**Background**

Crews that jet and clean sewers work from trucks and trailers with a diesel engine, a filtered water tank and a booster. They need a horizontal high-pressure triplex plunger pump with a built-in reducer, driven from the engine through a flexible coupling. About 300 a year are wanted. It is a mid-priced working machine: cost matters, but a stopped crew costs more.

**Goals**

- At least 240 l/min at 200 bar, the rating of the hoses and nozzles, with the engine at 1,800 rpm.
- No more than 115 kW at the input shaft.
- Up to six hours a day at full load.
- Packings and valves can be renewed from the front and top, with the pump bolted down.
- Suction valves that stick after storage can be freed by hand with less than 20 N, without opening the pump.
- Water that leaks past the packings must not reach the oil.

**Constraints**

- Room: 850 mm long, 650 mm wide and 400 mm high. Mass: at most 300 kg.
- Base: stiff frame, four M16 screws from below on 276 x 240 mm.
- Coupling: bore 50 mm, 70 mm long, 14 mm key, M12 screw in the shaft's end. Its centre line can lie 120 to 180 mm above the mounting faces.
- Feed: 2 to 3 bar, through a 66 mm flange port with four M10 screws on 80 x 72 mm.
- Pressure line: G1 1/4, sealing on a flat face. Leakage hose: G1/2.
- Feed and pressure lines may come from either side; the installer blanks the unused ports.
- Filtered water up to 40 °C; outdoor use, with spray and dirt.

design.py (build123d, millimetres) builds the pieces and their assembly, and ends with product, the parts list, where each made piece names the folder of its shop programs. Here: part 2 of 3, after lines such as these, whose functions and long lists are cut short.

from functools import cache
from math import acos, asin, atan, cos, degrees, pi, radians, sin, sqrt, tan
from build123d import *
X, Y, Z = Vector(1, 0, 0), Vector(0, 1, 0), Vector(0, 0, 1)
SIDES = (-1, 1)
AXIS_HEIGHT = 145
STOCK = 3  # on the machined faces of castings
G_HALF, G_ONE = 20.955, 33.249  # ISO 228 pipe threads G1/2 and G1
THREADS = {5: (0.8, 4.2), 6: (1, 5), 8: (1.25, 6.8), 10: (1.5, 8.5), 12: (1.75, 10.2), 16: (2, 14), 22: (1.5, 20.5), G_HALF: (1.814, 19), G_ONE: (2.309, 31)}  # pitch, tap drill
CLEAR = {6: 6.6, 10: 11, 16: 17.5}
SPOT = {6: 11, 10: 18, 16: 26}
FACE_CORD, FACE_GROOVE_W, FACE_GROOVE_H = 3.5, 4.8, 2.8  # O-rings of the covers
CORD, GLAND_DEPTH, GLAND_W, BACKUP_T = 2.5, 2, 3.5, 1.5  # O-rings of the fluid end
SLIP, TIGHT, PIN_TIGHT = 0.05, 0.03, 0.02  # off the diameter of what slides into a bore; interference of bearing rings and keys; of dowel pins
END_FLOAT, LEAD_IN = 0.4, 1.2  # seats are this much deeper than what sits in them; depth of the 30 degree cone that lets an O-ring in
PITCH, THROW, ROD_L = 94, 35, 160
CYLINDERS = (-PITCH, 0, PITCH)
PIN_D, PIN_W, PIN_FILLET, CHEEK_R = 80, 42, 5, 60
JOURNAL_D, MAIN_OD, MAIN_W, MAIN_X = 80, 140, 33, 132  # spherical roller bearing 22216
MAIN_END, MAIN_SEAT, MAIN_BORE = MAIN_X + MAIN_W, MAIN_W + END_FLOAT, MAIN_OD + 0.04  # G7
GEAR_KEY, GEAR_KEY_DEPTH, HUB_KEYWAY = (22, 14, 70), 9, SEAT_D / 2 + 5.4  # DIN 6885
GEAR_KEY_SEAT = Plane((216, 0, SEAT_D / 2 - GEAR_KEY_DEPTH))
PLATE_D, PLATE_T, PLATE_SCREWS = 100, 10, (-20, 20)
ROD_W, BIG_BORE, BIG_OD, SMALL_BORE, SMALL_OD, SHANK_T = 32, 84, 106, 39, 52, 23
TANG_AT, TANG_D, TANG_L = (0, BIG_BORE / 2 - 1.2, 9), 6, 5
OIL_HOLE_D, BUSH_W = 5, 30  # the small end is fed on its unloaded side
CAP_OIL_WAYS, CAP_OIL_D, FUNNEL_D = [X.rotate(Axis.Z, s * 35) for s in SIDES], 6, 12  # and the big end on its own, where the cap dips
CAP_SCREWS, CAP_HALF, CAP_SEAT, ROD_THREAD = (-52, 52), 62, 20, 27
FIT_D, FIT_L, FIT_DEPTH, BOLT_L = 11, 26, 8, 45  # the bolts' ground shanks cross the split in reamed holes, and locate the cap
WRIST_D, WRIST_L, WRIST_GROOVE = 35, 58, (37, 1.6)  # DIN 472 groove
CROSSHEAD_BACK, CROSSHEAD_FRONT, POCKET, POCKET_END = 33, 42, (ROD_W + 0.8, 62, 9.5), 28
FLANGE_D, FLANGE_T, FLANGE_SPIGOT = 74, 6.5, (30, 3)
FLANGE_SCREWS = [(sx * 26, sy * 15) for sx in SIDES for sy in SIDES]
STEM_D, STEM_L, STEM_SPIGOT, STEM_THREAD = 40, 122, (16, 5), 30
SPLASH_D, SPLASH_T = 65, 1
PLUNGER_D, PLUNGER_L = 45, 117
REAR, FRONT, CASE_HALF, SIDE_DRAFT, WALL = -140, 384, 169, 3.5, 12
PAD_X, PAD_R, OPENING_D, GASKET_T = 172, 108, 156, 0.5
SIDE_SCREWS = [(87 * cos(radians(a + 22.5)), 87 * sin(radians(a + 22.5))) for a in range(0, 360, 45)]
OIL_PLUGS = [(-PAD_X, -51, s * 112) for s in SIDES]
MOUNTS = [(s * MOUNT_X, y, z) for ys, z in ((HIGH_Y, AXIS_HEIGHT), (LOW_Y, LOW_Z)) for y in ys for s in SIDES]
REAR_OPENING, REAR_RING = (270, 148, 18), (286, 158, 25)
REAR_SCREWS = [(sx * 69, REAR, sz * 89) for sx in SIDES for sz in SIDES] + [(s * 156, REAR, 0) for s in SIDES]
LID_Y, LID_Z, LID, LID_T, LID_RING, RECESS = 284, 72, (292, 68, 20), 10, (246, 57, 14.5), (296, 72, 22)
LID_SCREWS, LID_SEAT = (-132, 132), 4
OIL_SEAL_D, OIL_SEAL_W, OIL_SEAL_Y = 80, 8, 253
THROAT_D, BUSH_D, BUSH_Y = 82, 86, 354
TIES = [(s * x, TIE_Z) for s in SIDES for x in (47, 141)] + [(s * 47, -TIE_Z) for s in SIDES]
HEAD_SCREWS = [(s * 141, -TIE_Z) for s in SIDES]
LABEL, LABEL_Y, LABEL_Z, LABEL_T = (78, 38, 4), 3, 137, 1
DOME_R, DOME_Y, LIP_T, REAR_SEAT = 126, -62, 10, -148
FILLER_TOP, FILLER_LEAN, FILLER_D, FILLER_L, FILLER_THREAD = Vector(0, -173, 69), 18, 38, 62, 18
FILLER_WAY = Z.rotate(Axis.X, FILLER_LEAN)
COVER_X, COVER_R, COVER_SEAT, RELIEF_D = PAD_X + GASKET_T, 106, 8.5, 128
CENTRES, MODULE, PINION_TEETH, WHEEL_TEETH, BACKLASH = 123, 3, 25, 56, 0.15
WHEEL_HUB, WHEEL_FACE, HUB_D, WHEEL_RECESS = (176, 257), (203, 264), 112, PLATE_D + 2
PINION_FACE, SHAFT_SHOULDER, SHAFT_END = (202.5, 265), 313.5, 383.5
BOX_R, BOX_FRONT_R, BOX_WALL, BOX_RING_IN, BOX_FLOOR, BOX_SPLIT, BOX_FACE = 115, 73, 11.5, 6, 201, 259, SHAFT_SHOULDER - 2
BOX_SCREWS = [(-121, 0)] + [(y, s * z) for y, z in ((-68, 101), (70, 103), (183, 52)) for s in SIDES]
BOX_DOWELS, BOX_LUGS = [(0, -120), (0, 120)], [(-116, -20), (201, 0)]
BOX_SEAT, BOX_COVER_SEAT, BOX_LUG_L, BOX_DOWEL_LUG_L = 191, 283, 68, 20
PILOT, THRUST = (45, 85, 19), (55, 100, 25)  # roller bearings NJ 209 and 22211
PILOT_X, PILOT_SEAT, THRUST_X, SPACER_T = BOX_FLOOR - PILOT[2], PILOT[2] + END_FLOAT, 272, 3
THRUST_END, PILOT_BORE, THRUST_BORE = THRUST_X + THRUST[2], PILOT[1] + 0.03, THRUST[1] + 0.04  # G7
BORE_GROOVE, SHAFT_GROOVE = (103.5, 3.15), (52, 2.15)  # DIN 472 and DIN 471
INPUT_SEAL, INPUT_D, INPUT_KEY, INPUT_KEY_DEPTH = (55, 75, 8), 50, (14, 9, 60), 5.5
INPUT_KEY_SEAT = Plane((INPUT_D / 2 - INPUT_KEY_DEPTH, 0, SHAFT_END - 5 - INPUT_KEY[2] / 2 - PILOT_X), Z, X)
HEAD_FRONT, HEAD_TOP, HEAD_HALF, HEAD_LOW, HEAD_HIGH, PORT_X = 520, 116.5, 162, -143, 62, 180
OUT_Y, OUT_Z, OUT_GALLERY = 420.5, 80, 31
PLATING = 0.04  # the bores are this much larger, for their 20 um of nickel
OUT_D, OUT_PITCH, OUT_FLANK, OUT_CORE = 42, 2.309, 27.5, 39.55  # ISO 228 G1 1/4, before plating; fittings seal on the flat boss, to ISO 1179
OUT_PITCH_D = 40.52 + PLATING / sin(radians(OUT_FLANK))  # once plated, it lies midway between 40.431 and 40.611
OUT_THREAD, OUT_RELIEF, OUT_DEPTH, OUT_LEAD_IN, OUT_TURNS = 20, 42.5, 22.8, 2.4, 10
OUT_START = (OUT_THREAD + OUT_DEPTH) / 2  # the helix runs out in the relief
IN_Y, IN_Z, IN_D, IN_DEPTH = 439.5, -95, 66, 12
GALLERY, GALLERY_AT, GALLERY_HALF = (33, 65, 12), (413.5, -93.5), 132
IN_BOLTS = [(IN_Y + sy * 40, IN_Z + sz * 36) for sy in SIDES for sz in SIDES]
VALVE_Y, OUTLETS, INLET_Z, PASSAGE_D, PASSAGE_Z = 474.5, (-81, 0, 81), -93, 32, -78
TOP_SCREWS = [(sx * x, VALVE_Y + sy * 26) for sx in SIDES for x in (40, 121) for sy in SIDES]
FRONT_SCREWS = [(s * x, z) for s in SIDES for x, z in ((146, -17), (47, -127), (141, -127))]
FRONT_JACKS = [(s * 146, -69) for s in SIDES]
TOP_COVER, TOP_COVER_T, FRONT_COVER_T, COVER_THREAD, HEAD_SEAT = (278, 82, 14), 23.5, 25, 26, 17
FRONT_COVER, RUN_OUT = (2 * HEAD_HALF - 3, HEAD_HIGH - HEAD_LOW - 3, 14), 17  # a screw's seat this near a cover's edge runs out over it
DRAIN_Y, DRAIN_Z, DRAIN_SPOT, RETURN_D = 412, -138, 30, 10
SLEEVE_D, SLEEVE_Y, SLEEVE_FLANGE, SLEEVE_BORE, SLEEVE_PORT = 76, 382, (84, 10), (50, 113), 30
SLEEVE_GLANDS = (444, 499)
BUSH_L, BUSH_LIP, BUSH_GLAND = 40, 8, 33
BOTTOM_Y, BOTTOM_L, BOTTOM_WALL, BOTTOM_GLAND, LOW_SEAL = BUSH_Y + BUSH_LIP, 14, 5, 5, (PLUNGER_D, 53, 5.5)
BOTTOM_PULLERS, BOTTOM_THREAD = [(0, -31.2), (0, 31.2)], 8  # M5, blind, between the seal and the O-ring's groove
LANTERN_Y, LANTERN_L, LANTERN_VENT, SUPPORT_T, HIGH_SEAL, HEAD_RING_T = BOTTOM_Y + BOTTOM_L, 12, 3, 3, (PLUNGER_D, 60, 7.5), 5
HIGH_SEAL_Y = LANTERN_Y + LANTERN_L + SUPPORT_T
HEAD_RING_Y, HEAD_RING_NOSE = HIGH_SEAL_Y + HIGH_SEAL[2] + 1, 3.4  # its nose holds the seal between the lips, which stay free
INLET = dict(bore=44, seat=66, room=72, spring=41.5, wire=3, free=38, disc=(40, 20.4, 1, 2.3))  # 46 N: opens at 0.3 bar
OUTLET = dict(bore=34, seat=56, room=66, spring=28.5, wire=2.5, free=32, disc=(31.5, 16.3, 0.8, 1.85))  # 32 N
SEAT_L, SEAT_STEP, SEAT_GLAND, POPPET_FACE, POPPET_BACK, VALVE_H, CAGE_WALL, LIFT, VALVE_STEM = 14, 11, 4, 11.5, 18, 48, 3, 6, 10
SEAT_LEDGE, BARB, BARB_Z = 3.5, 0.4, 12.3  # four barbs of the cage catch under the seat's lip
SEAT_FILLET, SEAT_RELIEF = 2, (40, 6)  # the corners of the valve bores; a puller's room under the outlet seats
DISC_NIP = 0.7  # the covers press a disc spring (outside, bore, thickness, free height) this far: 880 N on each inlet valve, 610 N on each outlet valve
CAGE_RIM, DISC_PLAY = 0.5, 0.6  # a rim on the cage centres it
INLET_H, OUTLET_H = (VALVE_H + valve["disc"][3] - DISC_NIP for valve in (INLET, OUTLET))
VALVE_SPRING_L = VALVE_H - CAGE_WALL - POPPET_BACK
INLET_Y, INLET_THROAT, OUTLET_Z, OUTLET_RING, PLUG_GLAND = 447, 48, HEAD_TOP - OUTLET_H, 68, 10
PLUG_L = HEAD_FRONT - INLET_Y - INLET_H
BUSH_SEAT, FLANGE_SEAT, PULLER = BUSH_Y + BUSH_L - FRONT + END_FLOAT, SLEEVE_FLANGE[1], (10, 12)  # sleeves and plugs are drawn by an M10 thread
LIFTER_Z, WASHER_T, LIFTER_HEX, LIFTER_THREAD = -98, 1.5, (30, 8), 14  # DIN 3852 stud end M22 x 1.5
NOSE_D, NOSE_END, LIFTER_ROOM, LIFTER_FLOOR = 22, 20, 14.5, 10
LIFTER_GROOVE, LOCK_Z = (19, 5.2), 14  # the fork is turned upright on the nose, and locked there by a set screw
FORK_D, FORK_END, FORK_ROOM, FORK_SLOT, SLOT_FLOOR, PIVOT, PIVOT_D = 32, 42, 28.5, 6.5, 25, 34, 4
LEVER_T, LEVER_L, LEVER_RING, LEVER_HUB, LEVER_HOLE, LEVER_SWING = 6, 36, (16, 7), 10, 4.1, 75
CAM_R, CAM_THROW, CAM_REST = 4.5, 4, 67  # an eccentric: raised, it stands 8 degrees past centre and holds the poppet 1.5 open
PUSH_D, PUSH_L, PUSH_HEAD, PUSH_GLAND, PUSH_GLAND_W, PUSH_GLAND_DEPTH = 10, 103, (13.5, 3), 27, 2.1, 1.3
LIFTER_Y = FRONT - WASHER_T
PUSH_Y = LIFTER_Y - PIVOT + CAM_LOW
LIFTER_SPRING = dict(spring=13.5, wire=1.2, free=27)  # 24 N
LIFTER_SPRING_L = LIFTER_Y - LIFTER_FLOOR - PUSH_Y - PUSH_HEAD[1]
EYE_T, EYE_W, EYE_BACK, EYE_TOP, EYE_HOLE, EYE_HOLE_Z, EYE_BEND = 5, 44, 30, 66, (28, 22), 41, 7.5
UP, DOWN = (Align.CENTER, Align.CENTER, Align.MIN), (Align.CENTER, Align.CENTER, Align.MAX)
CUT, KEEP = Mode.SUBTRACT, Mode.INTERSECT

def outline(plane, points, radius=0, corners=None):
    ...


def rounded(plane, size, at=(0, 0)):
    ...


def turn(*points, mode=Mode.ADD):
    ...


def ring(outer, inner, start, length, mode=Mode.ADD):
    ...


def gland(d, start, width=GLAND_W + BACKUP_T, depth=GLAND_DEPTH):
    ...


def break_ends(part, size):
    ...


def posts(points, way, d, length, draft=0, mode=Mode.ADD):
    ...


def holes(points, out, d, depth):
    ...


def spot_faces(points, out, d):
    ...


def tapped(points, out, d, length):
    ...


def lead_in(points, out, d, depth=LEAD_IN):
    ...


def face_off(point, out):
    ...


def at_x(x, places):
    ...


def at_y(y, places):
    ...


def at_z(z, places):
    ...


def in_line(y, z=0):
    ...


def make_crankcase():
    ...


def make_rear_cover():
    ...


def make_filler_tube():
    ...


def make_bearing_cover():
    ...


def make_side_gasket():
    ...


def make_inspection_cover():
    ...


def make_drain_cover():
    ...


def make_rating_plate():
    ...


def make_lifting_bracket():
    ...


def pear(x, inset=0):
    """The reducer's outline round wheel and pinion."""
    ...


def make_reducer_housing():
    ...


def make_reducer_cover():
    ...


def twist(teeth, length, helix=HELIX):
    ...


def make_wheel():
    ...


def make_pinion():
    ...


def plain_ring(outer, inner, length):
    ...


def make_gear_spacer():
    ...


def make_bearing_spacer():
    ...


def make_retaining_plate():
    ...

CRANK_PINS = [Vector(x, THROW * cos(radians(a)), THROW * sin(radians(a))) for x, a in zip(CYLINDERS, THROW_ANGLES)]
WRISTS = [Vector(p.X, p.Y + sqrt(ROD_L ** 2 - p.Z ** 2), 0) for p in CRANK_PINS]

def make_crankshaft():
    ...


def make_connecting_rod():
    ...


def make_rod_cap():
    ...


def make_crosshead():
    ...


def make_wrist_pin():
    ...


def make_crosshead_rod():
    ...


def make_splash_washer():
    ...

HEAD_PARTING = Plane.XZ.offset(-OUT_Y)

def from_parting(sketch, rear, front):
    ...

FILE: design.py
@cache
def manifold_outside():
    top = HEAD_TOP + STOCK + 1
    with BuildPart() as turret:
        shape = [(-161, 40), (161, 40), (160, 85), (146, top), (-146, top), (-160, 85)]
        from_parting(outline(HEAD_PARTING, shape, 70, [shape[2], shape[5]]), 401, 516)
        fillet([e for e in turret.edges().group_by(Axis.Y)[-1] if abs(e.center().X) > 100], 16)
        face_off((0, OUT_Y, top), (0, -0.8, 1))
    with BuildPart() as ports:
        flange = [(386, -143.3), (OUT_Y, -144), (493, -142.6), (493, -47.4), (OUT_Y, -46), (386, -46.7)]
        extrude(outline(Plane.YZ, flange, 10, flange[::5] + flange[2:4]), PORT_X + 10, both=True)
        for s in SIDES:
            posts([(s * 135, OUT_Y, OUT_Z)], X * s, 69, 55)
        ends = [(s * (PORT_X + 4.5 - 0.02 * abs(y - OUT_Y)), y) for s in SIDES for y in (FRONT, OUT_Y, HEAD_FRONT)[::s]]
        extrude(outline(Plane.XY, ends), 150, both=True, mode=KEEP)
    with BuildPart() as belly:  # the inlet gallery is rounded between its flanges
        corner = [(FRONT - 4, -100), (FRONT - 4, HEAD_LOW + 0.5), (OUT_Y, HEAD_LOW), (OUT_Y, -150), (370, -150), (370, -100)]
        extrude(outline(Plane.YZ, corner, 32, corner[1:2]), 150, both=True)
        extrude(outline(Plane.XY, [(-142, 370), (142, 370), (132, OUT_Y + 1), (-132, OUT_Y + 1)]), 160, both=True, mode=KEEP)
    with BuildPart() as head:
        from_parting(rounded(HEAD_PARTING, (2 * HEAD_HALF, HEAD_HIGH - HEAD_LOW, 10), (0, (HEAD_HIGH + HEAD_LOW) / 2)), FRONT - STOCK, HEAD_FRONT + STOCK)
        for s in SIDES:  # behind the inlets, the flanges' own backs show
            extrude(rounded(Plane.XZ.offset(-400), (80, 100, 4), (s * 170, -116)), 25, taper=-2, mode=CUT)
        add([turret.part, ports.part])
        add(belly.part, mode=CUT)
        posts([(-140, OUT_Y, OUT_Z)], X, 64, 280)
        rib = [(s * (HEAD_HALF + out), OUT_Y + s * dy) for s in SIDES for out, dy in ((-2, -14), (7, -7), (8, 0), (7, 7), (-2, 14))]
        extrude(outline(Plane.XY.offset(-55), rib), 120)
        for s in SIDES:  # pads for gauges, and the bead that carries on from the crankcase
            posts([(s * 148, 405, 88), (s * 165, 405, -122)], -Y, 25, 23, draft=4)
            posts([(s * (HEAD_HALF - 1), OUT_Y, 0)], -Y, 8, OUT_Y - FRONT + 1, draft=1.1)
    return head.part


@cache
def manifold_room():
    """The cored bores and galleries."""
    rough = 2 * STOCK
    with BuildPart() as relief:  # lets the sleeve's O-ring pass the cross holes
        turn((0, -26), (34, -26), (40, -17.5), (40, 17.5), (34, 26), (0, 26))
    with BuildPart() as room:
        add([Plane(p, z_dir=Y) * relief.part for p in in_line(VALVE_Y)])
        posts(in_line(FRONT - 25), Y, SLEEVE_D - rough, HEAD_FRONT - FRONT + 50)
        extrude(rounded(Plane.YZ, GALLERY, GALLERY_AT), GALLERY_HALF, both=True)
        for d, y in ((INLET_THROAT, 425), (INLET["seat"] - rough, INLET_Y + STOCK)):
            posts(in_line(y, INLET_Z), Y, d, HEAD_FRONT + 25 - y)
        for s in SIDES:
            with BuildSketch(Plane.YZ.offset(s * HEAD_HALF), mode=Mode.PRIVATE) as mouth:
                with Locations((IN_Y, IN_Z)):
                    Circle((IN_D - rough) / 2)
            loft([rounded(Plane.YZ.offset(s * GALLERY_HALF), GALLERY, GALLERY_AT), mouth.sketch])
            extrude(mouth.sketch, PORT_X + 22 - HEAD_HALF, dir=X * s)
        posts([(-PORT_X - 22, OUT_Y, OUT_Z)], X, 24, 2 * PORT_X + 44)
        for x in OUTLETS:
            posts([(x, VALVE_Y, OUTLET_Z + STOCK)], Z, OUTLET["seat"] - rough, OUTLET_H + 20)
            extrude(rounded(Plane.XZ.offset(-VALVE_Y), (36, 18, 7), (x, 93)), VALVE_Y - OUT_Y + 2)
    return room.part


def valve_bore(valve, depth):
    """From the floor under the seat up to the cover."""
    seat, room = ((valve[d] + PLATING) / 2 for d in ("seat", "room"))
    section = [(0, 0), (seat, 0), (seat, SEAT_STEP - LEAD_IN), (seat + LEAD_IN * tan(radians(30)), SEAT_STEP), (room, SEAT_STEP), (room, depth), (0, depth)]
    with BuildPart() as bore:
        revolve(outline(Plane.XZ, section, SEAT_FILLET, [section[1], section[4]]), Axis.Z)
    return bore.part


def outlet_port():
    """The room of an outlet, whose thread is too large to tap and is milled; z runs out of its face."""
    r, depth = OUT_D / 2, 1.5
    root, crest = (OUT_PITCH / 4 + (OUT_PITCH_D / 2 - q) * tan(radians(OUT_FLANK)) for q in (r, r - depth))
    groove = outline(Plane.XZ, [(r - depth, -crest), (r, -root), (r, root), (r - depth, crest)])
    one_turn = Solid.sweep(groove.face(), Wire([Edge.make_helix(OUT_PITCH, OUT_PITCH, r)]), is_frenet=True)
    with BuildPart() as metal:
        ring(OUT_D + 4, OUT_CORE, -OUT_THREAD, OUT_THREAD)
        lead_in([(0, 0, 0)], Z, OUT_CORE, OUT_LEAD_IN)
        for k in range(OUT_TURNS):
            add(Pos(0, 0, k * OUT_PITCH - OUT_START) * one_turn, mode=CUT)
    with BuildPart() as room:
        Cylinder(OUT_RELIEF / 2, OUT_DEPTH, align=DOWN)
        add(metal.part, mode=CUT)
    return room.part


def make_manifold():
    with BuildPart() as head:
        add(manifold_outside())
        add(manifold_room(), mode=CUT)
        for point, out in (((0, FRONT, 0), -Y), ((0, HEAD_FRONT, 0), Y), ((0, 0, HEAD_TOP), Z), ((PORT_X, 0, 0), X), ((-PORT_X, 0, 0), -X)):
            face_off(point, out)
        holes(in_line(HEAD_FRONT), Y, SLEEVE_D + PLATING, HEAD_FRONT - FRONT)
        holes(in_line(HEAD_FRONT), Y, SLEEVE_FLANGE[0] + 0.5, FLANGE_SEAT)
        holes(in_line(FRONT), -Y, BUSH_D + PLATING, BUSH_SEAT)
        for y, out, d in ((HEAD_FRONT - FLANGE_SEAT, Y, SLEEVE_D), (FRONT, -Y, BUSH_D)):
            lead_in(in_line(y), out, d + PLATING)
        add([Plane(p, z_dir=Y) * valve_bore(INLET, HEAD_FRONT - INLET_Y) for p in in_line(INLET_Y, INLET_Z)], mode=CUT)
        lead_in(in_line(HEAD_FRONT, INLET_Z), Y, INLET["room"] + PLATING)
        add([Pos(x, VALVE_Y, OUTLET_Z) * valve_bore(OUTLET, OUTLET_H) for x in OUTLETS], mode=CUT)
        for d, depth in ((OUTLET_RING + 2 * FACE_CORD, FACE_GROOVE_H), (SEAT_RELIEF[0], OUTLET_H + SEAT_RELIEF[1]), (PASSAGE_D, HEAD_TOP - PASSAGE_Z)):
            holes([(x, VALVE_Y, HEAD_TOP) for x in OUTLETS], Z, d, depth)
        holes(at_y(HEAD_FRONT, TIES + HEAD_SCREWS), Y, CLEAR[16], HEAD_FRONT - FRONT)
        holes(at_y(HEAD_FRONT, HEAD_SCREWS), Y, SPOT[16], HEAD_SEAT)
        tapped(at_y(HEAD_FRONT, FRONT_SCREWS), Y, 16, COVER_THREAD)
        tapped(at_z(HEAD_TOP, TOP_SCREWS), Z, 16, COVER_THREAD)
        holes([(PORT_X, OUT_Y, OUT_Z)], X, OUT_GALLERY, 2 * PORT_X)
        for s in SIDES:
            holes([(s * PORT_X, IN_Y, IN_Z)], X * s, IN_D, IN_DEPTH)
            tapped(at_x(s * PORT_X, IN_BOLTS), X * s, 10, 16)
        holes(in_line(FRONT, LIFTER_Z), -Y, 22, 25)
        spot_faces(in_line(DRAIN_Y, DRAIN_Z), -Z, DRAIN_SPOT)
        holes(in_line(DRAIN_Y, DRAIN_Z), -Z, G_HALF, 25)
        holes(in_line(DRAIN_Y, DRAIN_Z), -Z, RETURN_D, 104)  # returns the seepage to the suction
        add([Plane((s * PORT_X, OUT_Y, OUT_Z), Z, X * s) * outlet_port() for s in SIDES], mode=CUT)
    return head.part

def valve_cover(size, thickness, humps, chord, rise, crest, foot):
    """A cast plate with an arched hump over each valve."""
    r = (chord ** 2 / 4 + rise ** 2) / (2 * rise)
    with BuildPart() as hump:
        section = [(-foot / 2, r - rise - 3), (foot / 2, r - rise - 3), (crest / 2, r), (-crest / 2, r)]
        revolve(outline(Plane.XZ, section, 6, section[2:]), Axis.X)
        face_off((0, 0, r - rise - 1), -Z)
    with BuildPart() as cover:
        extrude(rounded(Plane.XY.offset(-STOCK), size), thickness + 1.6 + STOCK, taper=1.5)
        fillet(cover.edges().group_by(Axis.Z)[-1], 2)
        with Locations(*[(x, 0, thickness + rise - r) for x in humps]):
            add(hump.part)
    return cover.part


@cache
def outlet_cover_casting():
    return valve_cover(TOP_COVER, TOP_COVER_T, OUTLETS, 76, 23, 22, 58)


@cache
def inlet_cover_casting():
    return valve_cover(FRONT_COVER, FRONT_COVER_T, CYLINDERS, 190, 24.5, 34, 74)


FRONT_COVER_Z = (HEAD_HIGH + HEAD_LOW) / 2
OUTLET_COVER_HOLES = [(x, y - VALVE_Y) for x, y in TOP_SCREWS]
INLET_COVER_HOLES, INLET_COVER_JACKS = ([(x, FRONT_COVER_Z - z) for x, z in places] for places in (TIES + FRONT_SCREWS, FRONT_JACKS))


def open_seats(places, size, thickness):
    """The screw seats beside a cover's edges, each with its way out."""
    edges = [(axis * s, length / 2) for axis, length in zip((X, Y), size) for s in SIDES]
    return [(Vector(p), way) for way, half in edges for p in at_z(thickness, places) if half - way.dot(Vector(p)) < RUN_OUT]


def bolt_down(places, size, thickness):
    face_off((0, 0, 0), -Z)
    holes(at_z(thickness, places), Z, CLEAR[16], thickness)
    spot_faces(at_z(thickness, places), Z, SPOT[16])
    with Locations(*[Plane(p, way, Z) for p, way in open_seats(places, size, thickness)]):
        Box(RUN_OUT, SPOT[16], thickness, align=(Align.MIN, Align.CENTER, Align.MIN), mode=CUT)


def make_outlet_cover():
    with BuildPart() as cover:
        add(outlet_cover_casting())
        bolt_down(OUTLET_COVER_HOLES, TOP_COVER, TOP_COVER_T)
    return cover.part


def make_inlet_cover():
    with BuildPart() as cover:
        add(inlet_cover_casting())
        bolt_down(INLET_COVER_HOLES, FRONT_COVER, FRONT_COVER_T)
        holes(at_z(0, INLET_COVER_JACKS), -Z, 12, 40)
    return cover.part


def sleeve_blank():
    length, r, flange = HEAD_FRONT - SLEEVE_Y, (SLEEVE_D - SLIP) / 2, SLEEVE_FLANGE[0] / 2
    with BuildPart() as sleeve:
        neck = length - SLEEVE_FLANGE[1]
        turn((0, 0), (r - 1.5, 0), (r - 1.5, 38), (r, 42), (r, neck), (flange, neck), (flange, length), (0, length))
        holes([(0, 0, 0)], -Z, HIGH_SEAL[1], HEAD_RING_Y + HEAD_RING_T - SLEEVE_Y)
        holes([(0, 0, 0)], -Z, *SLEEVE_BORE)
        break_ends(sleeve, 1)
        ring(SLEEVE_D + 1, 66, VALVE_Y - 17 - SLEEVE_Y, 34, CUT)  # the water's way round the ports
        for y in SLEEVE_GLANDS:
            gland(SLEEVE_D, y - SLEEVE_Y)
    return sleeve.part


def make_cylinder_sleeve():
    with BuildPart() as sleeve:
        add(sleeve_blank())
        holes([(0, SLEEVE_D / 2, VALVE_Y - SLEEVE_Y)], Y, SLEEVE_PORT, SLEEVE_D)
        tapped([(0, 0, HEAD_FRONT - SLEEVE_Y)], Z, *PULLER)
    return sleeve.part


def make_centring_bush():
    with BuildPart() as bush:
        ring(BUSH_D - SLIP, SPLASH_D + 3, 0, BUSH_L)
        holes([(0, 0, BUSH_L)], Z, SLEEVE_D, BUSH_L - BUSH_LIP)
        break_ends(bush, 0.5)
        lead_in([(0, 0, BUSH_L)], Z, SLEEVE_D)
        gland(BUSH_D, BUSH_GLAND, GLAND_W)
    return bush.part


def make_bottom_ring():
    with BuildPart() as part:
        ring(SLEEVE_D - SLIP, PLUNGER_D + 0.4, 0, BOTTOM_L)
        holes([(0, 0, BOTTOM_L)], Z, LOW_SEAL[1], BOTTOM_L - BOTTOM_WALL)
        break_ends(part, 0.5)
        gland(SLEEVE_D, BOTTOM_GLAND, GLAND_W)
        tapped(at_z(BOTTOM_L, BOTTOM_PULLERS), Z, 5, BOTTOM_THREAD)
    return part.part


def lantern_blank():
    with BuildPart() as part:
        ring(HIGH_SEAL[1] - SLIP, PLUNGER_D + 0.2, 0, LANTERN_L)
        ring(LOW_SEAL[1] - SLIP, PLUNGER_D + 0.2, -3, 3)
        holes([(0, 0, -3)], -Z, PLUNGER_D + 3, 9)
        break_ends(part, 0.3)
    return part.part


def make_lantern_ring():
    with BuildPart() as part:
        add(lantern_blank())
        holes([(0, 35, LANTERN_VENT)], Y, 3, 70)
    return part.part


def make_head_ring():
    r = (HIGH_SEAL[1] + PLUNGER_D) / 4
    with BuildPart() as part:
        add(plain_ring(HIGH_SEAL[1] - 0.1, PLUNGER_D + 0.5, HEAD_RING_T))
        turn((r - 1.3, 0), (r - 0.4, -HEAD_RING_NOSE), (r + 0.4, -HEAD_RING_NOSE), (r + 1.3, 0))
    return part.part


def valve_seat(valve):
    r, outer = valve["bore"] / 2, (valve["seat"] - SLIP) / 2
    with BuildPart() as seat:
        lip = valve["seat"] / 2 - SEAT_LEDGE
        turn((r, 0), (outer - SEAT_FILLET, 0), (outer, SEAT_FILLET), (outer, SEAT_STEP), (lip, SEAT_STEP), (lip, SEAT_L - 0.5), (lip - 0.5, SEAT_L), (r + 2, SEAT_L), (r, SEAT_L - 2))
        gland(2 * lip, SEAT_STEP, BARB_Z + 0.2 - SEAT_STEP, BARB + 0.3)
        gland(valve["seat"], SEAT_GLAND)
    return seat.part


def poppet(valve):
    r, spigot, stem = valve["bore"] / 2, valve["spring"] / 2 - valve["wire"] - 0.4, VALVE_STEM / 2
    with BuildPart() as part:
        turn((0, POPPET_FACE), (r - 0.5, POPPET_FACE), (r + 3, SEAT_L + 1), (r + 3, POPPET_BACK), (spigot, POPPET_BACK), (spigot, POPPET_BACK + 2),
             (stem, POPPET_BACK + 2), (stem, 39), (stem - 1, 40), (0, 40))
    return part.part


def cage_room(valve):
    """The inside of a valve cage, with the guide boss hanging in it."""
    low, high, stop, roof = valve["seat"] / 2 - SEAT_LEDGE + 0.15, valve["spring"] / 2 + 1, POPPET_BACK + 2 + LIFT, VALVE_H - CAGE_WALL
    guide, top = VALVE_STEM / 2 + 0.15, VALVE_H + CAGE_RIM
    with BuildPart() as room:
        turn((0, SEAT_STEP), (low, SEAT_STEP), (low, SEAT_L), (low - 0.1, 17), (high, roof), (guide + 3, roof), (guide + 2.5, stop), (guide + 0.2, stop), (guide, top), (0, top))
    return room.part


def barb_notches(valve):
    """The open ways over a cage's barbs."""
    lip = valve["seat"] / 2 - SEAT_LEDGE
    with BuildPart() as notch:
        extrude(outline(Plane.XZ, [(lip - 1, BARB_Z), (lip + 0.2, BARB_Z), (lip + 0.6, 30), (lip - 1.4, 30)]), 8, both=True)
        extrude(outline(Plane.YZ, [(-6, BARB_Z), (6, BARB_Z), (6.4, 30), (-6.4, 30)]), lip + 1, dir=X, mode=KEEP)
    return [Rot(0, 0, angle) * notch.part for angle in range(0, 360, 90)]


def cage_moulding(valve):
    low, high, lip = valve["seat"] / 2 - 0.3, valve["spring"] / 2 + 1, valve["seat"] / 2 - SEAT_LEDGE
    with BuildPart() as barb:
        extrude(outline(Plane.XZ, [(lip + 0.2, SEAT_STEP), (lip + 1, SEAT_STEP), (lip + 1, BARB_Z), (lip - BARB, BARB_Z), (lip - BARB, BARB_Z - 0.4)]), 6, both=True)
    with BuildPart() as window:
        extrude(outline(Plane.XY.offset(17), [(high - 2, -0.55 * high), (45, -37), (45, 37), (high - 2, 0.55 * high)]), VALVE_H, dir=Z, taper=-1)
    with BuildPart() as part:
        turn((0, SEAT_STEP), (low, SEAT_STEP), (low - 0.1, 17), (high + 2.2, VALVE_H + CAGE_RIM), (0, VALVE_H + CAGE_RIM))
        add(cage_room(valve), mode=CUT)
        with PolarLocations(0, 4):
            add(window.part, mode=CUT)
            add(barb.part)
        add(barb_notches(valve), mode=CUT)
        extrude(rounded(Plane.XY.offset(VALVE_H - 1), (2 * high + 10, 3, 1)), 2, mode=CUT)  # vents the guide
    return part.part


def cage(valve):
    with BuildPart() as part:
        add(cage_moulding(valve))
        spot_faces([(0, 0, VALVE_H)], Z, valve["disc"][0] + DISC_PLAY)
    return part.part


def coil(size, length):
    with BuildPart() as spring:
        ring(size["spring"], size["spring"] - 2 * size["wire"], 0, length)
    return spring.part


def make_inlet_seat():
    return valve_seat(INLET)


def make_outlet_seat():
    return valve_seat(OUTLET)


def make_inlet_poppet():
    return poppet(INLET)


def make_outlet_poppet():
    return poppet(OUTLET)


def make_inlet_cage():
    return cage(INLET)


def make_outlet_cage():
    return cage(OUTLET)


def make_inlet_spring():
    return coil(INLET, VALVE_SPRING_L)


def make_outlet_spring():
    return coil(OUTLET, VALVE_SPRING_L)


def valve_plug_blank():
    with BuildPart() as plug:
        ring(INLET["room"] - SLIP, 0, 0, PLUG_L)
        break_ends(plug, 1)
        gland(INLET["room"], PLUG_GLAND)
    return plug.part


def make_valve_plug():
    with BuildPart() as plug:
        add(valve_plug_blank())
        tapped([(0, 0, PLUG_L)], Z, *PULLER)
    return plug.part


# Valve lifter

def lifter_blank():
    with BuildPart() as body:
        ring(22, PUSH_D, 0, LIFTER_THREAD)
        ring(LIFTER_HEX[0] + 4, PUSH_D, -LIFTER_HEX[1], LIFTER_HEX[1])
        ring(NOSE_D - SLIP, PUSH_D, -NOSE_END, NOSE_END)
        holes([(0, 0, -NOSE_END)], -Z, LIFTER_ROOM, NOSE_END - LIFTER_FLOOR)
        break_ends(body, 0.8)
        lead_in([(0, 0, -LIFTER_FLOOR)], -Z, PUSH_D, 0.8)
        ring(23, 19.8, 0, 3, CUT)
        ring(NOSE_D + 1, LIFTER_GROOVE[0], -LOCK_Z - LIFTER_GROOVE[1] / 2, LIFTER_GROOVE[1], CUT)
    return body.part


def make_lifter_body():
    with BuildPart() as body:
        add(lifter_blank())
        with BuildSketch():
            Circle(LIFTER_HEX[0])
            RegularPolygon(LIFTER_HEX[0] / 2, 6, major_radius=False, mode=CUT)
        extrude(amount=-LIFTER_HEX[1], mode=CUT)
    return body.part


def fork_blank():
    mouth = [(0, 0, -LIFTER_HEX[1])]
    with BuildPart() as fork:
        posts(mouth, -Z, FORK_D, FORK_END - LIFTER_HEX[1])
        holes(mouth, Z, NOSE_D, NOSE_END + END_FLOAT - LIFTER_HEX[1])
        holes(mouth, Z, LIFTER_ROOM, FORK_ROOM - LIFTER_HEX[1])
        break_ends(fork, 0.8)
    return fork.part


def make_lifter_fork():
    with BuildPart() as fork:
        add(fork_blank())
        with Locations((0, 0, -SLOT_FLOOR)):
            Box(FORK_SLOT, FORK_D, FORK_END, align=DOWN, mode=CUT)
        holes([(FORK_D / 2, 0, -PIVOT)], X, PIVOT_D - PIN_TIGHT, FORK_D)
        holes([(0, FORK_D / 2, -LOCK_Z)], Y, 5, FORK_D / 2)
    return fork.part


def make_lifter_pin():
    with BuildPart() as pin:
        ring(PUSH_HEAD[0], 0, 0, PUSH_HEAD[1])
        ring(PUSH_D - SLIP, 0, 0, PUSH_L)
        break_ends(pin, 0.5)
        gland(PUSH_D, PUSH_GLAND, PUSH_GLAND_W, PUSH_GLAND_DEPTH)
    return pin.part


def make_lifter_spring():
    return coil(LIFTER_SPRING, LIFTER_SPRING_L)


def make_lifter_lever():
    """The pin's spring holds it down on its toe, or up on its heel: both stop on the floor of the fork's slot."""
    floor, stem = PIVOT - SLOT_FLOOR, 4
    with BuildPart() as lever:
        with BuildSketch() as side:
            Polygon((-stem, 0), (-stem, -LEVER_L), (stem, -LEVER_L), (stem, -19), (floor, -14), (floor, -11), (2, -2), align=None)
            Polygon((2, 2), (floor, 11), (floor, 14), (floor - 3, 14), (-3, 1), align=None, rotation=LEVER_SWING)
            Circle(LEVER_HUB / 2)
            with PolarLocations(CAM_THROW, 1, CAM_REST):
                Circle(CAM_R)
            with Locations((0, -LEVER_L)):
                Circle(LEVER_RING[0] / 2)
                fillet([v for v in side.vertices() if v.Y < -15 and abs(abs(v.X) - stem) < 0.01], 5)
                Circle(LEVER_RING[1] / 2, mode=CUT)
        extrude(amount=LEVER_T / 2, both=True)
        holes([(0, 0, LEVER_T / 2)], Z, LEVER_HOLE, LEVER_T)
    return lever.part


# Bought parts

@cache
def cap_screw(d, length):
    head, key = {6: (10, 5), 10: (16, 8), 16: (24, 14)}[d]
    with BuildPart() as screw:
        turn((0, -length), (d / 2 - 0.6, -length), (d / 2, 0.6 - length), (d / 2, 0), (head / 2, 0), (head / 2, 0.9 * d), (head / 2 - 0.09 * d, d), (0, d))
        with BuildSketch(Plane.XY.offset(d)):
            RegularPolygon(key / 2, 6, major_radius=False)
        extrude(amount=-0.55 * d, mode=CUT)
    return screw.part


def hex_screw(d, length, across, height):
    with BuildPart() as screw:
        with BuildSketch():
            RegularPolygon(across / 2, 6, major_radius=False)
        extrude(amount=height)
        turn((0, 0), (0.6 * across, 0), (0.6 * across, height - across / 14), (0.48 * across, height), (0, height), mode=KEEP)
        turn((0, -length), (d / 2 - 0.6, -length), (d / 2, 0.6 - length), (d / 2, 0), (0, 0))
    return screw.part


def set_screw(d, length):
    with BuildPart() as screw:
        turn((0, -length), (d / 2 - 0.6, -length), (d / 2, 0.6 - length), (d / 2, 0), (0, 0))
        with BuildSketch():
            RegularPolygon(d / 4, 6, major_radius=False)
        extrude(amount=-2.3, mode=CUT)
    return screw.part


def socket_plug():
    with BuildPart() as plug:  # DIN 908
        turn((0, -14), (G_HALF / 2 - 1.2, -14), (G_HALF / 2, -12.8), (G_HALF / 2, 0), (13, 0), (13, 3.5), (12.5, 4), (0, 4))
        with BuildSketch(Plane.XY.offset(4)):
            RegularPolygon(5, 6, major_radius=False)
        extrude(amount=-7.5, mode=CUT)
    return plug.part


def washer(inner, outer, thickness):
    with BuildPart() as part:
        ring(outer, inner, 0, thickness)
    return part.part


def disc_spring(outer, inner, thickness, free):
    """As it sits, pressed by DISC_NIP."""
    height = free - DISC_NIP
    with BuildPart() as disc:
        turn((outer / 2, 0), (outer / 2, thickness), (inner / 2, height), (inner / 2, height - thickness))
    return disc.part


def dowel(d, length):
    with BuildPart() as pin:
        Cylinder(d / 2, length, align=UP)
        break_ends(pin, d / 10)
    return pin.part


def o_ring(bore, cord):
    return Torus((bore + cord) / 2, cord / 2)


def laid_ring(sketch):
    """A large O-ring as it lies in its groove."""
    path = sketch.face().outer_wire()
    return Solid.sweep(Face(Wire.make_circle(FACE_CORD / 2, Plane(path @ 0, z_dir=path % 0))), path)


def bearing_rings(bore, outer, width):  # the rollers are one with the inner ring
    depth, middle = (outer - bore) / 2, (outer + bore) / 4
    with BuildPart() as outside:
        ring(outer, outer - 0.7 * depth, 0, width)
        chamfer(outside.edges().filter_by(GeomType.CIRCLE).sort_by(SortBy.RADIUS)[-2:], 1.5)
        ring(2 * middle + 0.5 * depth + 0.06, bore, 0.15 * width - 0.05, 0.7 * width + 0.1, CUT)
    with BuildPart() as inside:
        ring(bore + 0.52 * depth, bore, 0, width)
        chamfer(inside.edges().filter_by(GeomType.CIRCLE).sort_by(SortBy.RADIUS)[:2], 1.5)
        with Locations((0, 0, width / 2)), PolarLocations(middle, 14):
            Cylinder(depth / 4, 0.7 * width)
    return outside.part, inside.part


def separable_rings(bore, outer, width):
    """An NJ bearing as it parts: the outer ring keeps the rollers, and the inner ring slides into them up to its one rib."""
    depth, middle = (outer - bore) / 2, (outer + bore) / 4
    with BuildPart() as outside:
        ring(outer, outer - 0.7 * depth, 0, width)
        chamfer(outside.edges().filter_by(GeomType.CIRCLE).sort_by(SortBy.RADIUS)[-2:], 1.5)
        ring(2 * middle + depth / 2, 2 * middle - depth / 2, 0.15 * width, 0.7 * width)  # rollers and cage as one ring
    with BuildPart() as inside:
        race, rib, shoulder = middle - depth / 4 - 0.03, bore / 2 + 0.35 * depth, 0.85 * width + 0.05
        turn((bore / 2, 0), (race - 0.8, 0), (race, 2.5), (race, shoulder), (rib, shoulder), (rib, width), (bore / 2, width))
        chamfer(inside.edges().filter_by(GeomType.CIRCLE).sort_by(SortBy.RADIUS)[:2], 1.5)
    return outside.part, inside.part


def shaft_seal(d, outer, width):
    r, h = d / 2, (outer - d) / 2
    shell = [(0.93, 0), (1, 0.1), (1, 0.9), (0.93, 1), (0.76, 1), (0.72, 0.95), (0.72, 0.28)]
    lip = [(0.3, 0.28), (0.25, 0.42), (0.4, 0.6), (0.36, 0.88), (0.23, 0.95), (0, 0.72), (0.205, 0.28), (0.22, 0)]
    with BuildPart() as seal:
        turn(*[(r + a * h, b * width) for a, b in shell], *[(r + a * width, b * width) for a, b in lip])
    return seal.part


def lip_seal(d, outer, height):
    r, w = d / 2, (outer - d) / 2
    section = [(0.5, 0.55), (0.3, 1), (0.12, 1), (-0.07, 0.82), (0.05, 0.4), (0.02, 0), (0.98, 0), (0.95, 0.4), (1.07, 0.82), (0.88, 1), (0.7, 1)]
    with BuildPart() as seal:
        turn(*[(r + a * w, b * height) for a, b in section])
    return seal.part


def circlip(outer, inner, thickness, gap):
    with BuildPart() as clip:
        ring(outer, inner, 0, thickness)
        Box(gap, outer, 2 * thickness, align=(Align.CENTER, Align.MAX, Align.CENTER), mode=CUT)
    return clip.part


def parallel_key(width, height, length):
    with BuildPart() as key:
        with BuildSketch():
            SlotOverall(length, width)
        extrude(amount=height)
    return key.part


def bearing_shell():
    with BuildPart() as shell:
        Cylinder(BIG_BORE / 2, ROD_W - 1)
        posts([TANG_AT], X, TANG_D - 0.1, TANG_L - 0.1)
        Cylinder(PIN_D / 2 + 0.04, ROD_W, mode=CUT)
        face_off((0, 0, 0), -X)
    return shell.part


def cap_shell():
    with BuildPart() as shell:
        add(bearing_shell())
        ring(PIN_D + 1.6, 0, -CAP_OIL_D / 2, CAP_OIL_D, CUT)
        for way in CAP_OIL_WAYS:
            holes([way * BIG_BORE], way, CAP_OIL_D, BIG_BORE)
    return shell.part


def fitted_bolt():
    with BuildPart() as bolt:
        add(cap_screw(10, BOLT_L))
        turn((0, 0), (FIT_D / 2, 0), (FIT_D / 2, 0.5 - FIT_L), (5, -FIT_L), (0, -FIT_L))
    return bolt.part


def plunger():
    with BuildPart() as part:
        r = PLUNGER_D / 2
        turn((5.5, 0), (r - 0.5, 0), (r, 0.5), (r, PLUNGER_L - 3), (r - 1.2, PLUNGER_L), (5.5, PLUNGER_L))
        holes([(0, 0, 0)], -Z, STEM_SPIGOT[0], STEM_SPIGOT[1])
    return part.part


def small_end_bush():
    with BuildPart() as bush:
        ring(SMALL_BORE, WRIST_D, -BUSH_W / 2, BUSH_W)
        holes([(0, 0, 0)], -X, OIL_HOLE_D, SMALL_BORE)
    return bush.part


def hole_cap():
    with BuildPart() as cap:
        turn((6.5, -9), (7.5, -9), (8, -7), (8, 0), (10, 0), (10, 2), (8.5, 3.5), (0, 3.5), (0, 1.5), (6.5, 1.5))
    return cap.part


def dipstick():
    with BuildPart() as cap:
        turn((0, -130), (2, -130), (2, -14), (G_ONE / 2, -14), (G_ONE / 2, 0), (19, 0), (19, 7), (21, 9), (20, 33), (18, 35), (0, 35))
        with Locations((0, 0, 8)), PolarLocations(21.5, 24):
            Cylinder(1.8, 28, align=UP, mode=CUT)
    return cap.part


def place(point, way=Z, across=None):
    """Where a piece stands: its origin at point, measured from the crank axis, and its z along way."""
    return Plane(Vector(point) + Z * AXIS_HEIGHT, across or (Y if abs(way.X) > 0.5 else X), way).location


if __name__ == "__main__":
    ORIGIN = place((0, 0, 0))

    rods = [place(p, X, w - p) for p, w in zip(CRANK_PINS, WRISTS)]
    caps = [r * Rot(0, 0, 180) for r in rods]
    heads = [place(w, Y) for w in WRISTS]
    stems = [h * Pos(0, 0, CROSSHEAD_FRONT) for h in heads]
    plungers = [s * Pos(0, 0, STEM_L + SPLASH_T) for s in stems]
    inlets = [place(p, Y) for p in in_line(INLET_Y, INLET_Z)]
    outlets = [place((x, VALVE_Y, OUTLET_Z), Z, X + Y) for x in OUTLETS]
    lids = [place((0, LID_Y, s * LID_Z), Z * s, X * s) for s in (1, -1)]
    brackets = [place(p) for p in MOUNTS[2:4]]
    mesh = twist(WHEEL_TEETH, PINION_FACE[0] - WHEEL_FACE[0]) + 90  # the wheel's first tooth, from the line of centres
    pinion = place((PILOT_X, CENTRES, 0), X) * Rot(0, 0, (180 + 180 / PINION_TEETH - mesh * WHEEL_TEETH / PINION_TEETH) % (360 / PINION_TEETH) + 6 * 360 / PINION_TEETH)
    main_outer, main_inner = bearing_rings(JOURNAL_D, MAIN_OD, MAIN_W)
    pilot_outer, pilot_inner = separable_rings(*PILOT)
    thrust_outer, thrust_inner = bearing_rings(*THRUST)
    mains = [place((s * MAIN_X, 0, 0), X * s) for s in SIDES]
    ring_z = FACE_GROOVE_H - FACE_CORD / 2

    def copies(piece, places):
        return [p * piece for p in places]

    def along(y, z=0, way=Y):
        return [place(p, way) for p in in_line(y, z)]

    def moved(places, z):
        return [p * Pos(0, 0, z) for p in places]

    def backup(d):
        return circlip(d - 0.05, d - 2 * GLAND_DEPTH, BACKUP_T, 0.5)

    def gland_ring(d):
        return o_ring(d - 2 * GLAND_DEPTH, CORD)

    low, high = GLAND_W / 2, BACKUP_T + GLAND_W / 2  # an O-ring's place in its groove, before or behind the back-up ring

    assembly = Compound(children=[
        ORIGIN * make_crankcase(),  # Crankcase-1
        ORIGIN * make_rear_cover(),  # Rear cover-1
        place((0, REAR - ring_z, 0), Y) * laid_ring(rounded(Plane.XY, REAR_RING)),  # Rear cover O-ring-1
        place(FILLER_TOP, FILLER_WAY) * make_filler_tube(),  # Filler tube-1
        place(FILLER_TOP, FILLER_WAY) * dipstick(),  # Dipstick-1
        place((-COVER_X, 0, 0), -X) * make_bearing_cover(),  # Bearing cover-1
        *copies(make_side_gasket(), [place((s * PAD_X, 0, 0), X * s) for s in SIDES]),  # Side gasket
        *copies(cap_screw(10, 30), [place(p, -X) for p in at_x(-COVER_X - COVER_SEAT, SIDE_SCREWS)] + [place((x, REAR_SEAT, z), -Y) for x, _, z in REAR_SCREWS]),  # Cover screw
        *copies(washer(21, 26, WASHER_T), [place(p, -X) for p in OIL_PLUGS] + along(DRAIN_Y, DRAIN_Z, -Z)),  # Plug washer
        *copies(hex_screw(G_HALF, 12, 27, 8), moved([place(p, -X, Y.rotate(Axis.X, s * 25)) for p, s in zip(OIL_PLUGS, (-1, 1))], WASHER_T)),  # Oil plug
        lids[0] * make_inspection_cover(),  # Inspection cover-1
        lids[1] * make_drain_cover(),  # Drain cover-1
        *copies(laid_ring(rounded(Plane.XY, LID_RING)), moved(lids, ring_z)),  # Inspection O-ring
        *copies(cap_screw(6, 14), [lid * Pos(x, 0, LID_SEAT) for lid in lids for x in LID_SCREWS]),  # Inspection screw
        *copies(make_lifting_bracket(), brackets),  # Lifting bracket
        *copies(cap_screw(16, 30), moved(brackets, EYE_T)),  # Bracket screw
        *copies(hole_cap(), [place(p) for p in MOUNTS[:2] + MOUNTS[4:]]),  # Hole cap
        place((0, LABEL_Y, LABEL_Z)) * make_rating_plate(),  # Rating plate-1
        ORIGIN * make_crankshaft(),  # Crankshaft-1
        *copies(main_outer, mains),  # Main bearing outer ring
        *copies(main_inner, mains),  # Main bearing inner ring
        *copies(make_connecting_rod(), rods),  # Connecting rod
        *copies(make_rod_cap(), caps),  # Rod cap
        *copies(bearing_shell(), rods),  # Bearing shell
        *copies(cap_shell(), caps),  # Cap shell
        *copies(fitted_bolt(), [c * Location((CAP_SEAT, y, 0), (0, 90, 0)) for c in caps for y in CAP_SCREWS]),  # Rod cap screw
        *copies(small_end_bush(), [r * Pos(ROD_L, 0, 0) for r in rods]),  # Small-end bush
        *copies(make_crosshead(), heads),  # Crosshead
        *copies(make_wrist_pin(), [place(w, X) for w in WRISTS]),  # Wrist pin
        *copies(circlip(WRIST_GROOVE[0], 30, 1.5, 7), [place(w + X * s * WRIST_L / 2, X * s) for w in WRISTS for s in SIDES]),  # Wrist pin circlip
        *copies(make_crosshead_rod(), stems),  # Crosshead rod
        *copies(cap_screw(6, 20), [s * Pos(x, y, FLANGE_T) for s in stems for x, y in FLANGE_SCREWS]),  # Crosshead screw
        *copies(shaft_seal(STEM_D, OIL_SEAL_D, OIL_SEAL_W), along(OIL_SEAL_Y + OIL_SEAL_W, 0, -Y)),  # Rod oil seal
        *copies(make_splash_washer(), moved(stems, STEM_L)),  # Splash washer
        *copies(plunger(), plungers),  # Plunger
        *copies(washer(10, 16, 1), moved(plungers, PLUNGER_L)),  # Plunger washer
        *copies(hex_screw(10, 140, 16, 6.4), moved(plungers, PLUNGER_L + 1)),  # Plunger screw
        ORIGIN * make_reducer_housing(),  # Reducer housing-1
        ORIGIN * make_reducer_cover(),  # Reducer cover-1
        ORIGIN * laid_ring(pear(BOX_SPLIT - ring_z, BOX_RING_IN)),  # Reducer O-ring-1
        *copies(cap_screw(10, 40), [place(p, X) for p in at_x(BOX_SEAT, SIDE_SCREWS) + at_x(BOX_COVER_SEAT, BOX_SCREWS)]),  # Reducer screw
        *copies(dowel(10, 24), [place(p, X) for p in at_x(BOX_SPLIT - 12, BOX_DOWELS)]),  # Dowel
        place((MAIN_END, 0, 0), X) * make_gear_spacer(),  # Gear spacer-1
        place(GEAR_KEY_SEAT.origin) * parallel_key(*GEAR_KEY),  # Gear key-1
        place((WHEEL_HUB[0], 0, 0), X, Z) * make_wheel(),  # Wheel-1
        place((WHEEL_HUB[1], 0, 0), X, Z) * make_retaining_plate(),  # Retaining plate-1
        *copies(hex_screw(10, 25, 16, 6.4), [place((WHEEL_HUB[1] + PLATE_T, y, 0), X) for y in PLATE_SCREWS]),  # Plate screw
        pinion * make_pinion(),  # Pinion-1
        pinion * INPUT_KEY_SEAT.location * parallel_key(*INPUT_KEY),  # Input key-1
        place((PILOT_X, CENTRES, 0), X) * pilot_outer,  # Pilot bearing outer ring-1
        place((PILOT_X, CENTRES, 0), X) * pilot_inner,  # Pilot bearing inner ring-1
        place((THRUST_X, CENTRES, 0), X) * thrust_outer,  # Locating bearing outer ring-1
        place((THRUST_X, CENTRES, 0), X) * thrust_inner,  # Locating bearing inner ring-1
        place((THRUST_X, CENTRES, 0), -X) * circlip(BORE_GROOVE[0], 87, 3, 20),  # Bore circlip-1
        place((THRUST_END, CENTRES, 0), X) * make_bearing_spacer(),  # Bearing spacer-1
        place((THRUST_END + SPACER_T, CENTRES, 0), X) * circlip(63, SHAFT_GROOVE[0], 2, 4),  # Shaft circlip-1
        place((BOX_FACE - 0.5, CENTRES, 0), -X) * shaft_seal(*INPUT_SEAL),  # Input seal-1
        ORIGIN * make_manifold(),  # Manifold-1
        place((0, VALVE_Y, HEAD_TOP)) * make_outlet_cover(),  # Outlet cover-1
        place((0, HEAD_FRONT, FRONT_COVER_Z), Y) * make_inlet_cover(),  # Inlet cover-1
        *copies(cap_screw(16, 160), [place(p, Y) for p in at_y(HEAD_FRONT - HEAD_SEAT, HEAD_SCREWS)]),  # Manifold screw
        *copies(cap_screw(16, 200), [place(p, Y) for p in at_y(HEAD_FRONT + FRONT_COVER_T, TIES)]),  # Tie screw
        *copies(cap_screw(16, 45), [place(p) for p in at_z(HEAD_TOP + TOP_COVER_T, TOP_SCREWS)] + [place(p, Y) for p in at_y(HEAD_FRONT + FRONT_COVER_T, FRONT_SCREWS)]),  # Valve cover screw
        *copies(socket_plug(), along(DRAIN_Y, DRAIN_Z - WASHER_T, -Z)),  # Drain plug
        *copies(make_centring_bush(), along(BUSH_Y)),  # Centring bush
        *copies(gland_ring(BUSH_D), along(BUSH_Y + BUSH_GLAND + low)),  # Bush O-ring
        *copies(make_bottom_ring(), along(BOTTOM_Y)),  # Bottom ring
        *copies(lip_seal(*LOW_SEAL), along(BOTTOM_Y + BOTTOM_WALL)),  # Low-pressure seal
        *copies(make_lantern_ring(), along(LANTERN_Y)),  # Lantern ring
        *copies(washer(PLUNGER_D + 0.05, HIGH_SEAL[1] - 0.05, SUPPORT_T), along(LANTERN_Y + LANTERN_L)),  # Support ring
        *copies(lip_seal(*HIGH_SEAL), along(HIGH_SEAL_Y)),  # High-pressure seal
        *copies(make_head_ring(), along(HEAD_RING_Y)),  # Head ring
        *copies(make_cylinder_sleeve(), along(SLEEVE_Y)),  # Cylinder sleeve
        *copies(gland_ring(SLEEVE_D), along(SLEEVE_GLANDS[0] + high) + along(SLEEVE_GLANDS[1] + low) + along(BOTTOM_Y + BOTTOM_GLAND + low)),  # Sleeve O-ring
        *copies(backup(SLEEVE_D), along(SLEEVE_GLANDS[0]) + along(SLEEVE_GLANDS[1] + GLAND_W)),  # Sleeve back-up ring
        *copies(make_inlet_seat(), inlets),  # Inlet seat
        *copies(gland_ring(INLET["seat"]), moved(inlets, SEAT_GLAND + high)),  # Inlet O-ring
        *copies(backup(INLET["seat"]), moved(inlets, SEAT_GLAND)),  # Inlet back-up ring
        *copies(make_inlet_poppet(), inlets),  # Inlet poppet
        *copies(make_inlet_spring(), moved(inlets, POPPET_BACK)),  # Inlet spring
        *copies(make_inlet_cage(), inlets),  # Inlet cage
        *copies(disc_spring(*INLET["disc"]), moved(inlets, VALVE_H)),  # Inlet disc spring
        *copies(make_valve_plug(), moved(inlets, INLET_H)),  # Valve plug
        *copies(gland_ring(INLET["room"]), moved(inlets, INLET_H + PLUG_GLAND + low)),  # Plug O-ring
        *copies(backup(INLET["room"]), moved(inlets, INLET_H + PLUG_GLAND + GLAND_W)),  # Plug back-up ring
        *copies(make_outlet_seat(), outlets),  # Outlet seat
        *copies(gland_ring(OUTLET["seat"]), moved(outlets, SEAT_GLAND + high)),  # Outlet O-ring
        *copies(backup(OUTLET["seat"]), moved(outlets, SEAT_GLAND)),  # Outlet back-up ring
        *copies(make_outlet_poppet(), outlets),  # Outlet poppet
        *copies(make_outlet_spring(), moved(outlets, POPPET_BACK)),  # Outlet spring
        *copies(make_outlet_cage(), [p * Rot(0, 0, 45) for p in outlets]),  # Outlet cage
        *copies(disc_spring(*OUTLET["disc"]), moved(outlets, VALVE_H)),  # Outlet disc spring
        *copies(o_ring(OUTLET_RING, FACE_CORD), moved(outlets, OUTLET_H - ring_z)),  # Top cover O-ring
        *copies(washer(22, 27, WASHER_T), along(LIFTER_Y, LIFTER_Z)),  # Lifter washer
        *copies(make_lifter_body(), along(LIFTER_Y, LIFTER_Z)),  # Lifter body
        *copies(make_lifter_fork(), along(LIFTER_Y, LIFTER_Z)),  # Lifter fork
        *copies(set_screw(5, 6), along(LIFTER_Y - LOCK_Z, LIFTER_Z - LIFTER_GROOVE[0] / 2 - 6, -Z)),  # Lifter set screw
        *copies(make_lifter_pin(), along(PUSH_Y, LIFTER_Z)),  # Lifter pin
        *copies(o_ring(PUSH_D - 2 * PUSH_GLAND_DEPTH, 1.5), along(PUSH_Y + PUSH_GLAND + PUSH_GLAND_W / 2, LIFTER_Z)),  # Lifter O-ring
        *copies(make_lifter_spring(), along(PUSH_Y + PUSH_HEAD[1], LIFTER_Z)),  # Lifter spring
        *copies(make_lifter_lever(), along(LIFTER_Y - PIVOT, LIFTER_Z, X)),  # Lifter lever
        *copies(dowel(PIVOT_D, 30), moved(along(LIFTER_Y - PIVOT, LIFTER_Z, X), -15)),  # Lifter pivot
    ])

    IRON, DUCTILE, ALLOY, STAINLESS, HARD, GEAR_STEEL, PLATE = "cast iron", "ductile iron", "aluminium A356", "stainless steel 304", "stainless steel 420", "case-hardening steel 16MnCr5", "structural steel S355"
    PAINT = "#2f5d9e paint"
    made = {
        (IRON, PAINT): ["Crankcase", "Reducer housing", "Reducer cover"],
        (ALLOY, PAINT): ["Rear cover", "Bearing cover", "Inspection cover", "Drain cover"],
        (DUCTILE, "nickel"): ["Manifold", "Outlet cover", "Inlet cover"],
        (DUCTILE, "cast iron"): ["Connecting rod", "Rod cap", "Crosshead"],  # bare, in the oil bath
        ("alloy steel 42CrMo4", "ground steel"): ["Crankshaft"],
        (GEAR_STEEL, "ground steel"): ["Pinion", "Wheel", "Wrist pin"],  # the gears on their flanks and seats only
        ("steel C45", "steel"): ["Gear spacer", "Bearing spacer", "Filler tube"],
        (PLATE, "steel"): ["Retaining plate"],
        (PLATE, "zinc steel"): ["Lifting bracket"],
        (HARD, "stainless steel"): ["Crosshead rod", "Inlet seat", "Outlet seat", "Inlet poppet", "Outlet poppet", "Lifter pin", "Lifter lever"],
        (STAINLESS, "stainless steel"): ["Cylinder sleeve", "Centring bush", "Bottom ring", "Valve plug", "Splash washer", "Inlet spring", "Outlet spring", "Lifter spring"],
        ("phosphor bronze", "bronze"): ["Lantern ring", "Head ring"],
        ("brass C360", "brass"): ["Lifter body", "Lifter fork"],
        ("acetal (POM)", "white plastic"): ["Inlet cage", "Outlet cage"],
        ("aluminium 5052-H32", "black paint"): ["Rating plate"],
        ("card", "grey card"): ["Side gasket"],  # oil-proof fibre jointing
    }
    pieces = {name: {"folder": name.lower().replace(" ", "_"), "material": material, "finish": finish} for (material, finish), names in made.items() for name in names}

    def bought(name, material, finish, **more):
        return {"bought": name, "material": material, "finish": finish, **more}

    def male(d, length):
        return [{"male": True, "d": d, "pitch": THREADS[d][0], "from": [0, 0, 0], "to": [0, 0, -length]}]

    def rubber(name):
        return bought(name, "rubber NBR", "black rubber")

    pieces |= {name: {"bought": size} for name, size in {  # socket screws are of class 10.9, and the O-rings of NBR
        "Cover screw": "ISO4762 M10x30", "Inspection screw": "ISO4762 M6x14", "Bracket screw": "ISO4762 M16x30",
        "Crosshead screw": "ISO4762 M6x20", "Reducer screw": "ISO4762 M10x40", "Plate screw": "ISO4017 M10x25", "Manifold screw": "ISO4762 M16x160",
        "Tie screw": "ISO4762 M16x200", "Valve cover screw": "ISO4762 M16x45", "Dowel": "ISO2338 10x24", "Lifter pivot": "ISO2338 4x30", "Lifter set screw": "ISO4026 M5x6",
        "Bush O-ring": "ORING 82x2.5", "Sleeve O-ring": "ORING 72x2.5", "Plug O-ring": "ORING 68x2.5", "Inlet O-ring": "ORING 62x2.5",
        "Outlet O-ring": "ORING 52x2.5", "Top cover O-ring": "ORING 68x3.5", "Lifter O-ring": "ORING 7x1.5"}.items()}
    pieces |= {f"{name} back-up ring": bought(f"split back-up ring {d - 4} x {d} x 1.5, PTFE", "PTFE", "white plastic", flexible=True)
               for name, d in (("Sleeve", SLEEVE_D), ("Plug", INLET["room"]), ("Inlet", INLET["seat"]), ("Outlet", OUTLET["seat"]))}
    pieces |= {f"{name} disc spring": bought("disc spring DIN 2093 C, {} x {} x {}, free height {}, stainless 1.4310".format(*valve["disc"]), "stainless spring steel 301", "stainless steel")
               for name, valve in (("Inlet", INLET), ("Outlet", OUTLET))}
    pieces |= {f"{name} bearing {side} ring": bought(size, "bearing steel 100Cr6", "ground steel") for side in ("outer", "inner") for name, size in (
        ("Main", "spherical roller bearing 22216, 80 x 140 x 33"), ("Pilot", "cylindrical roller bearing NJ 209, 45 x 85 x 19"), ("Locating", "spherical roller bearing 22211, 55 x 100 x 25"))}
    pieces |= {
        "Plunger screw": {"bought": "ISO4017 M10x140", "material": "stainless steel 316", "finish": "stainless steel"},
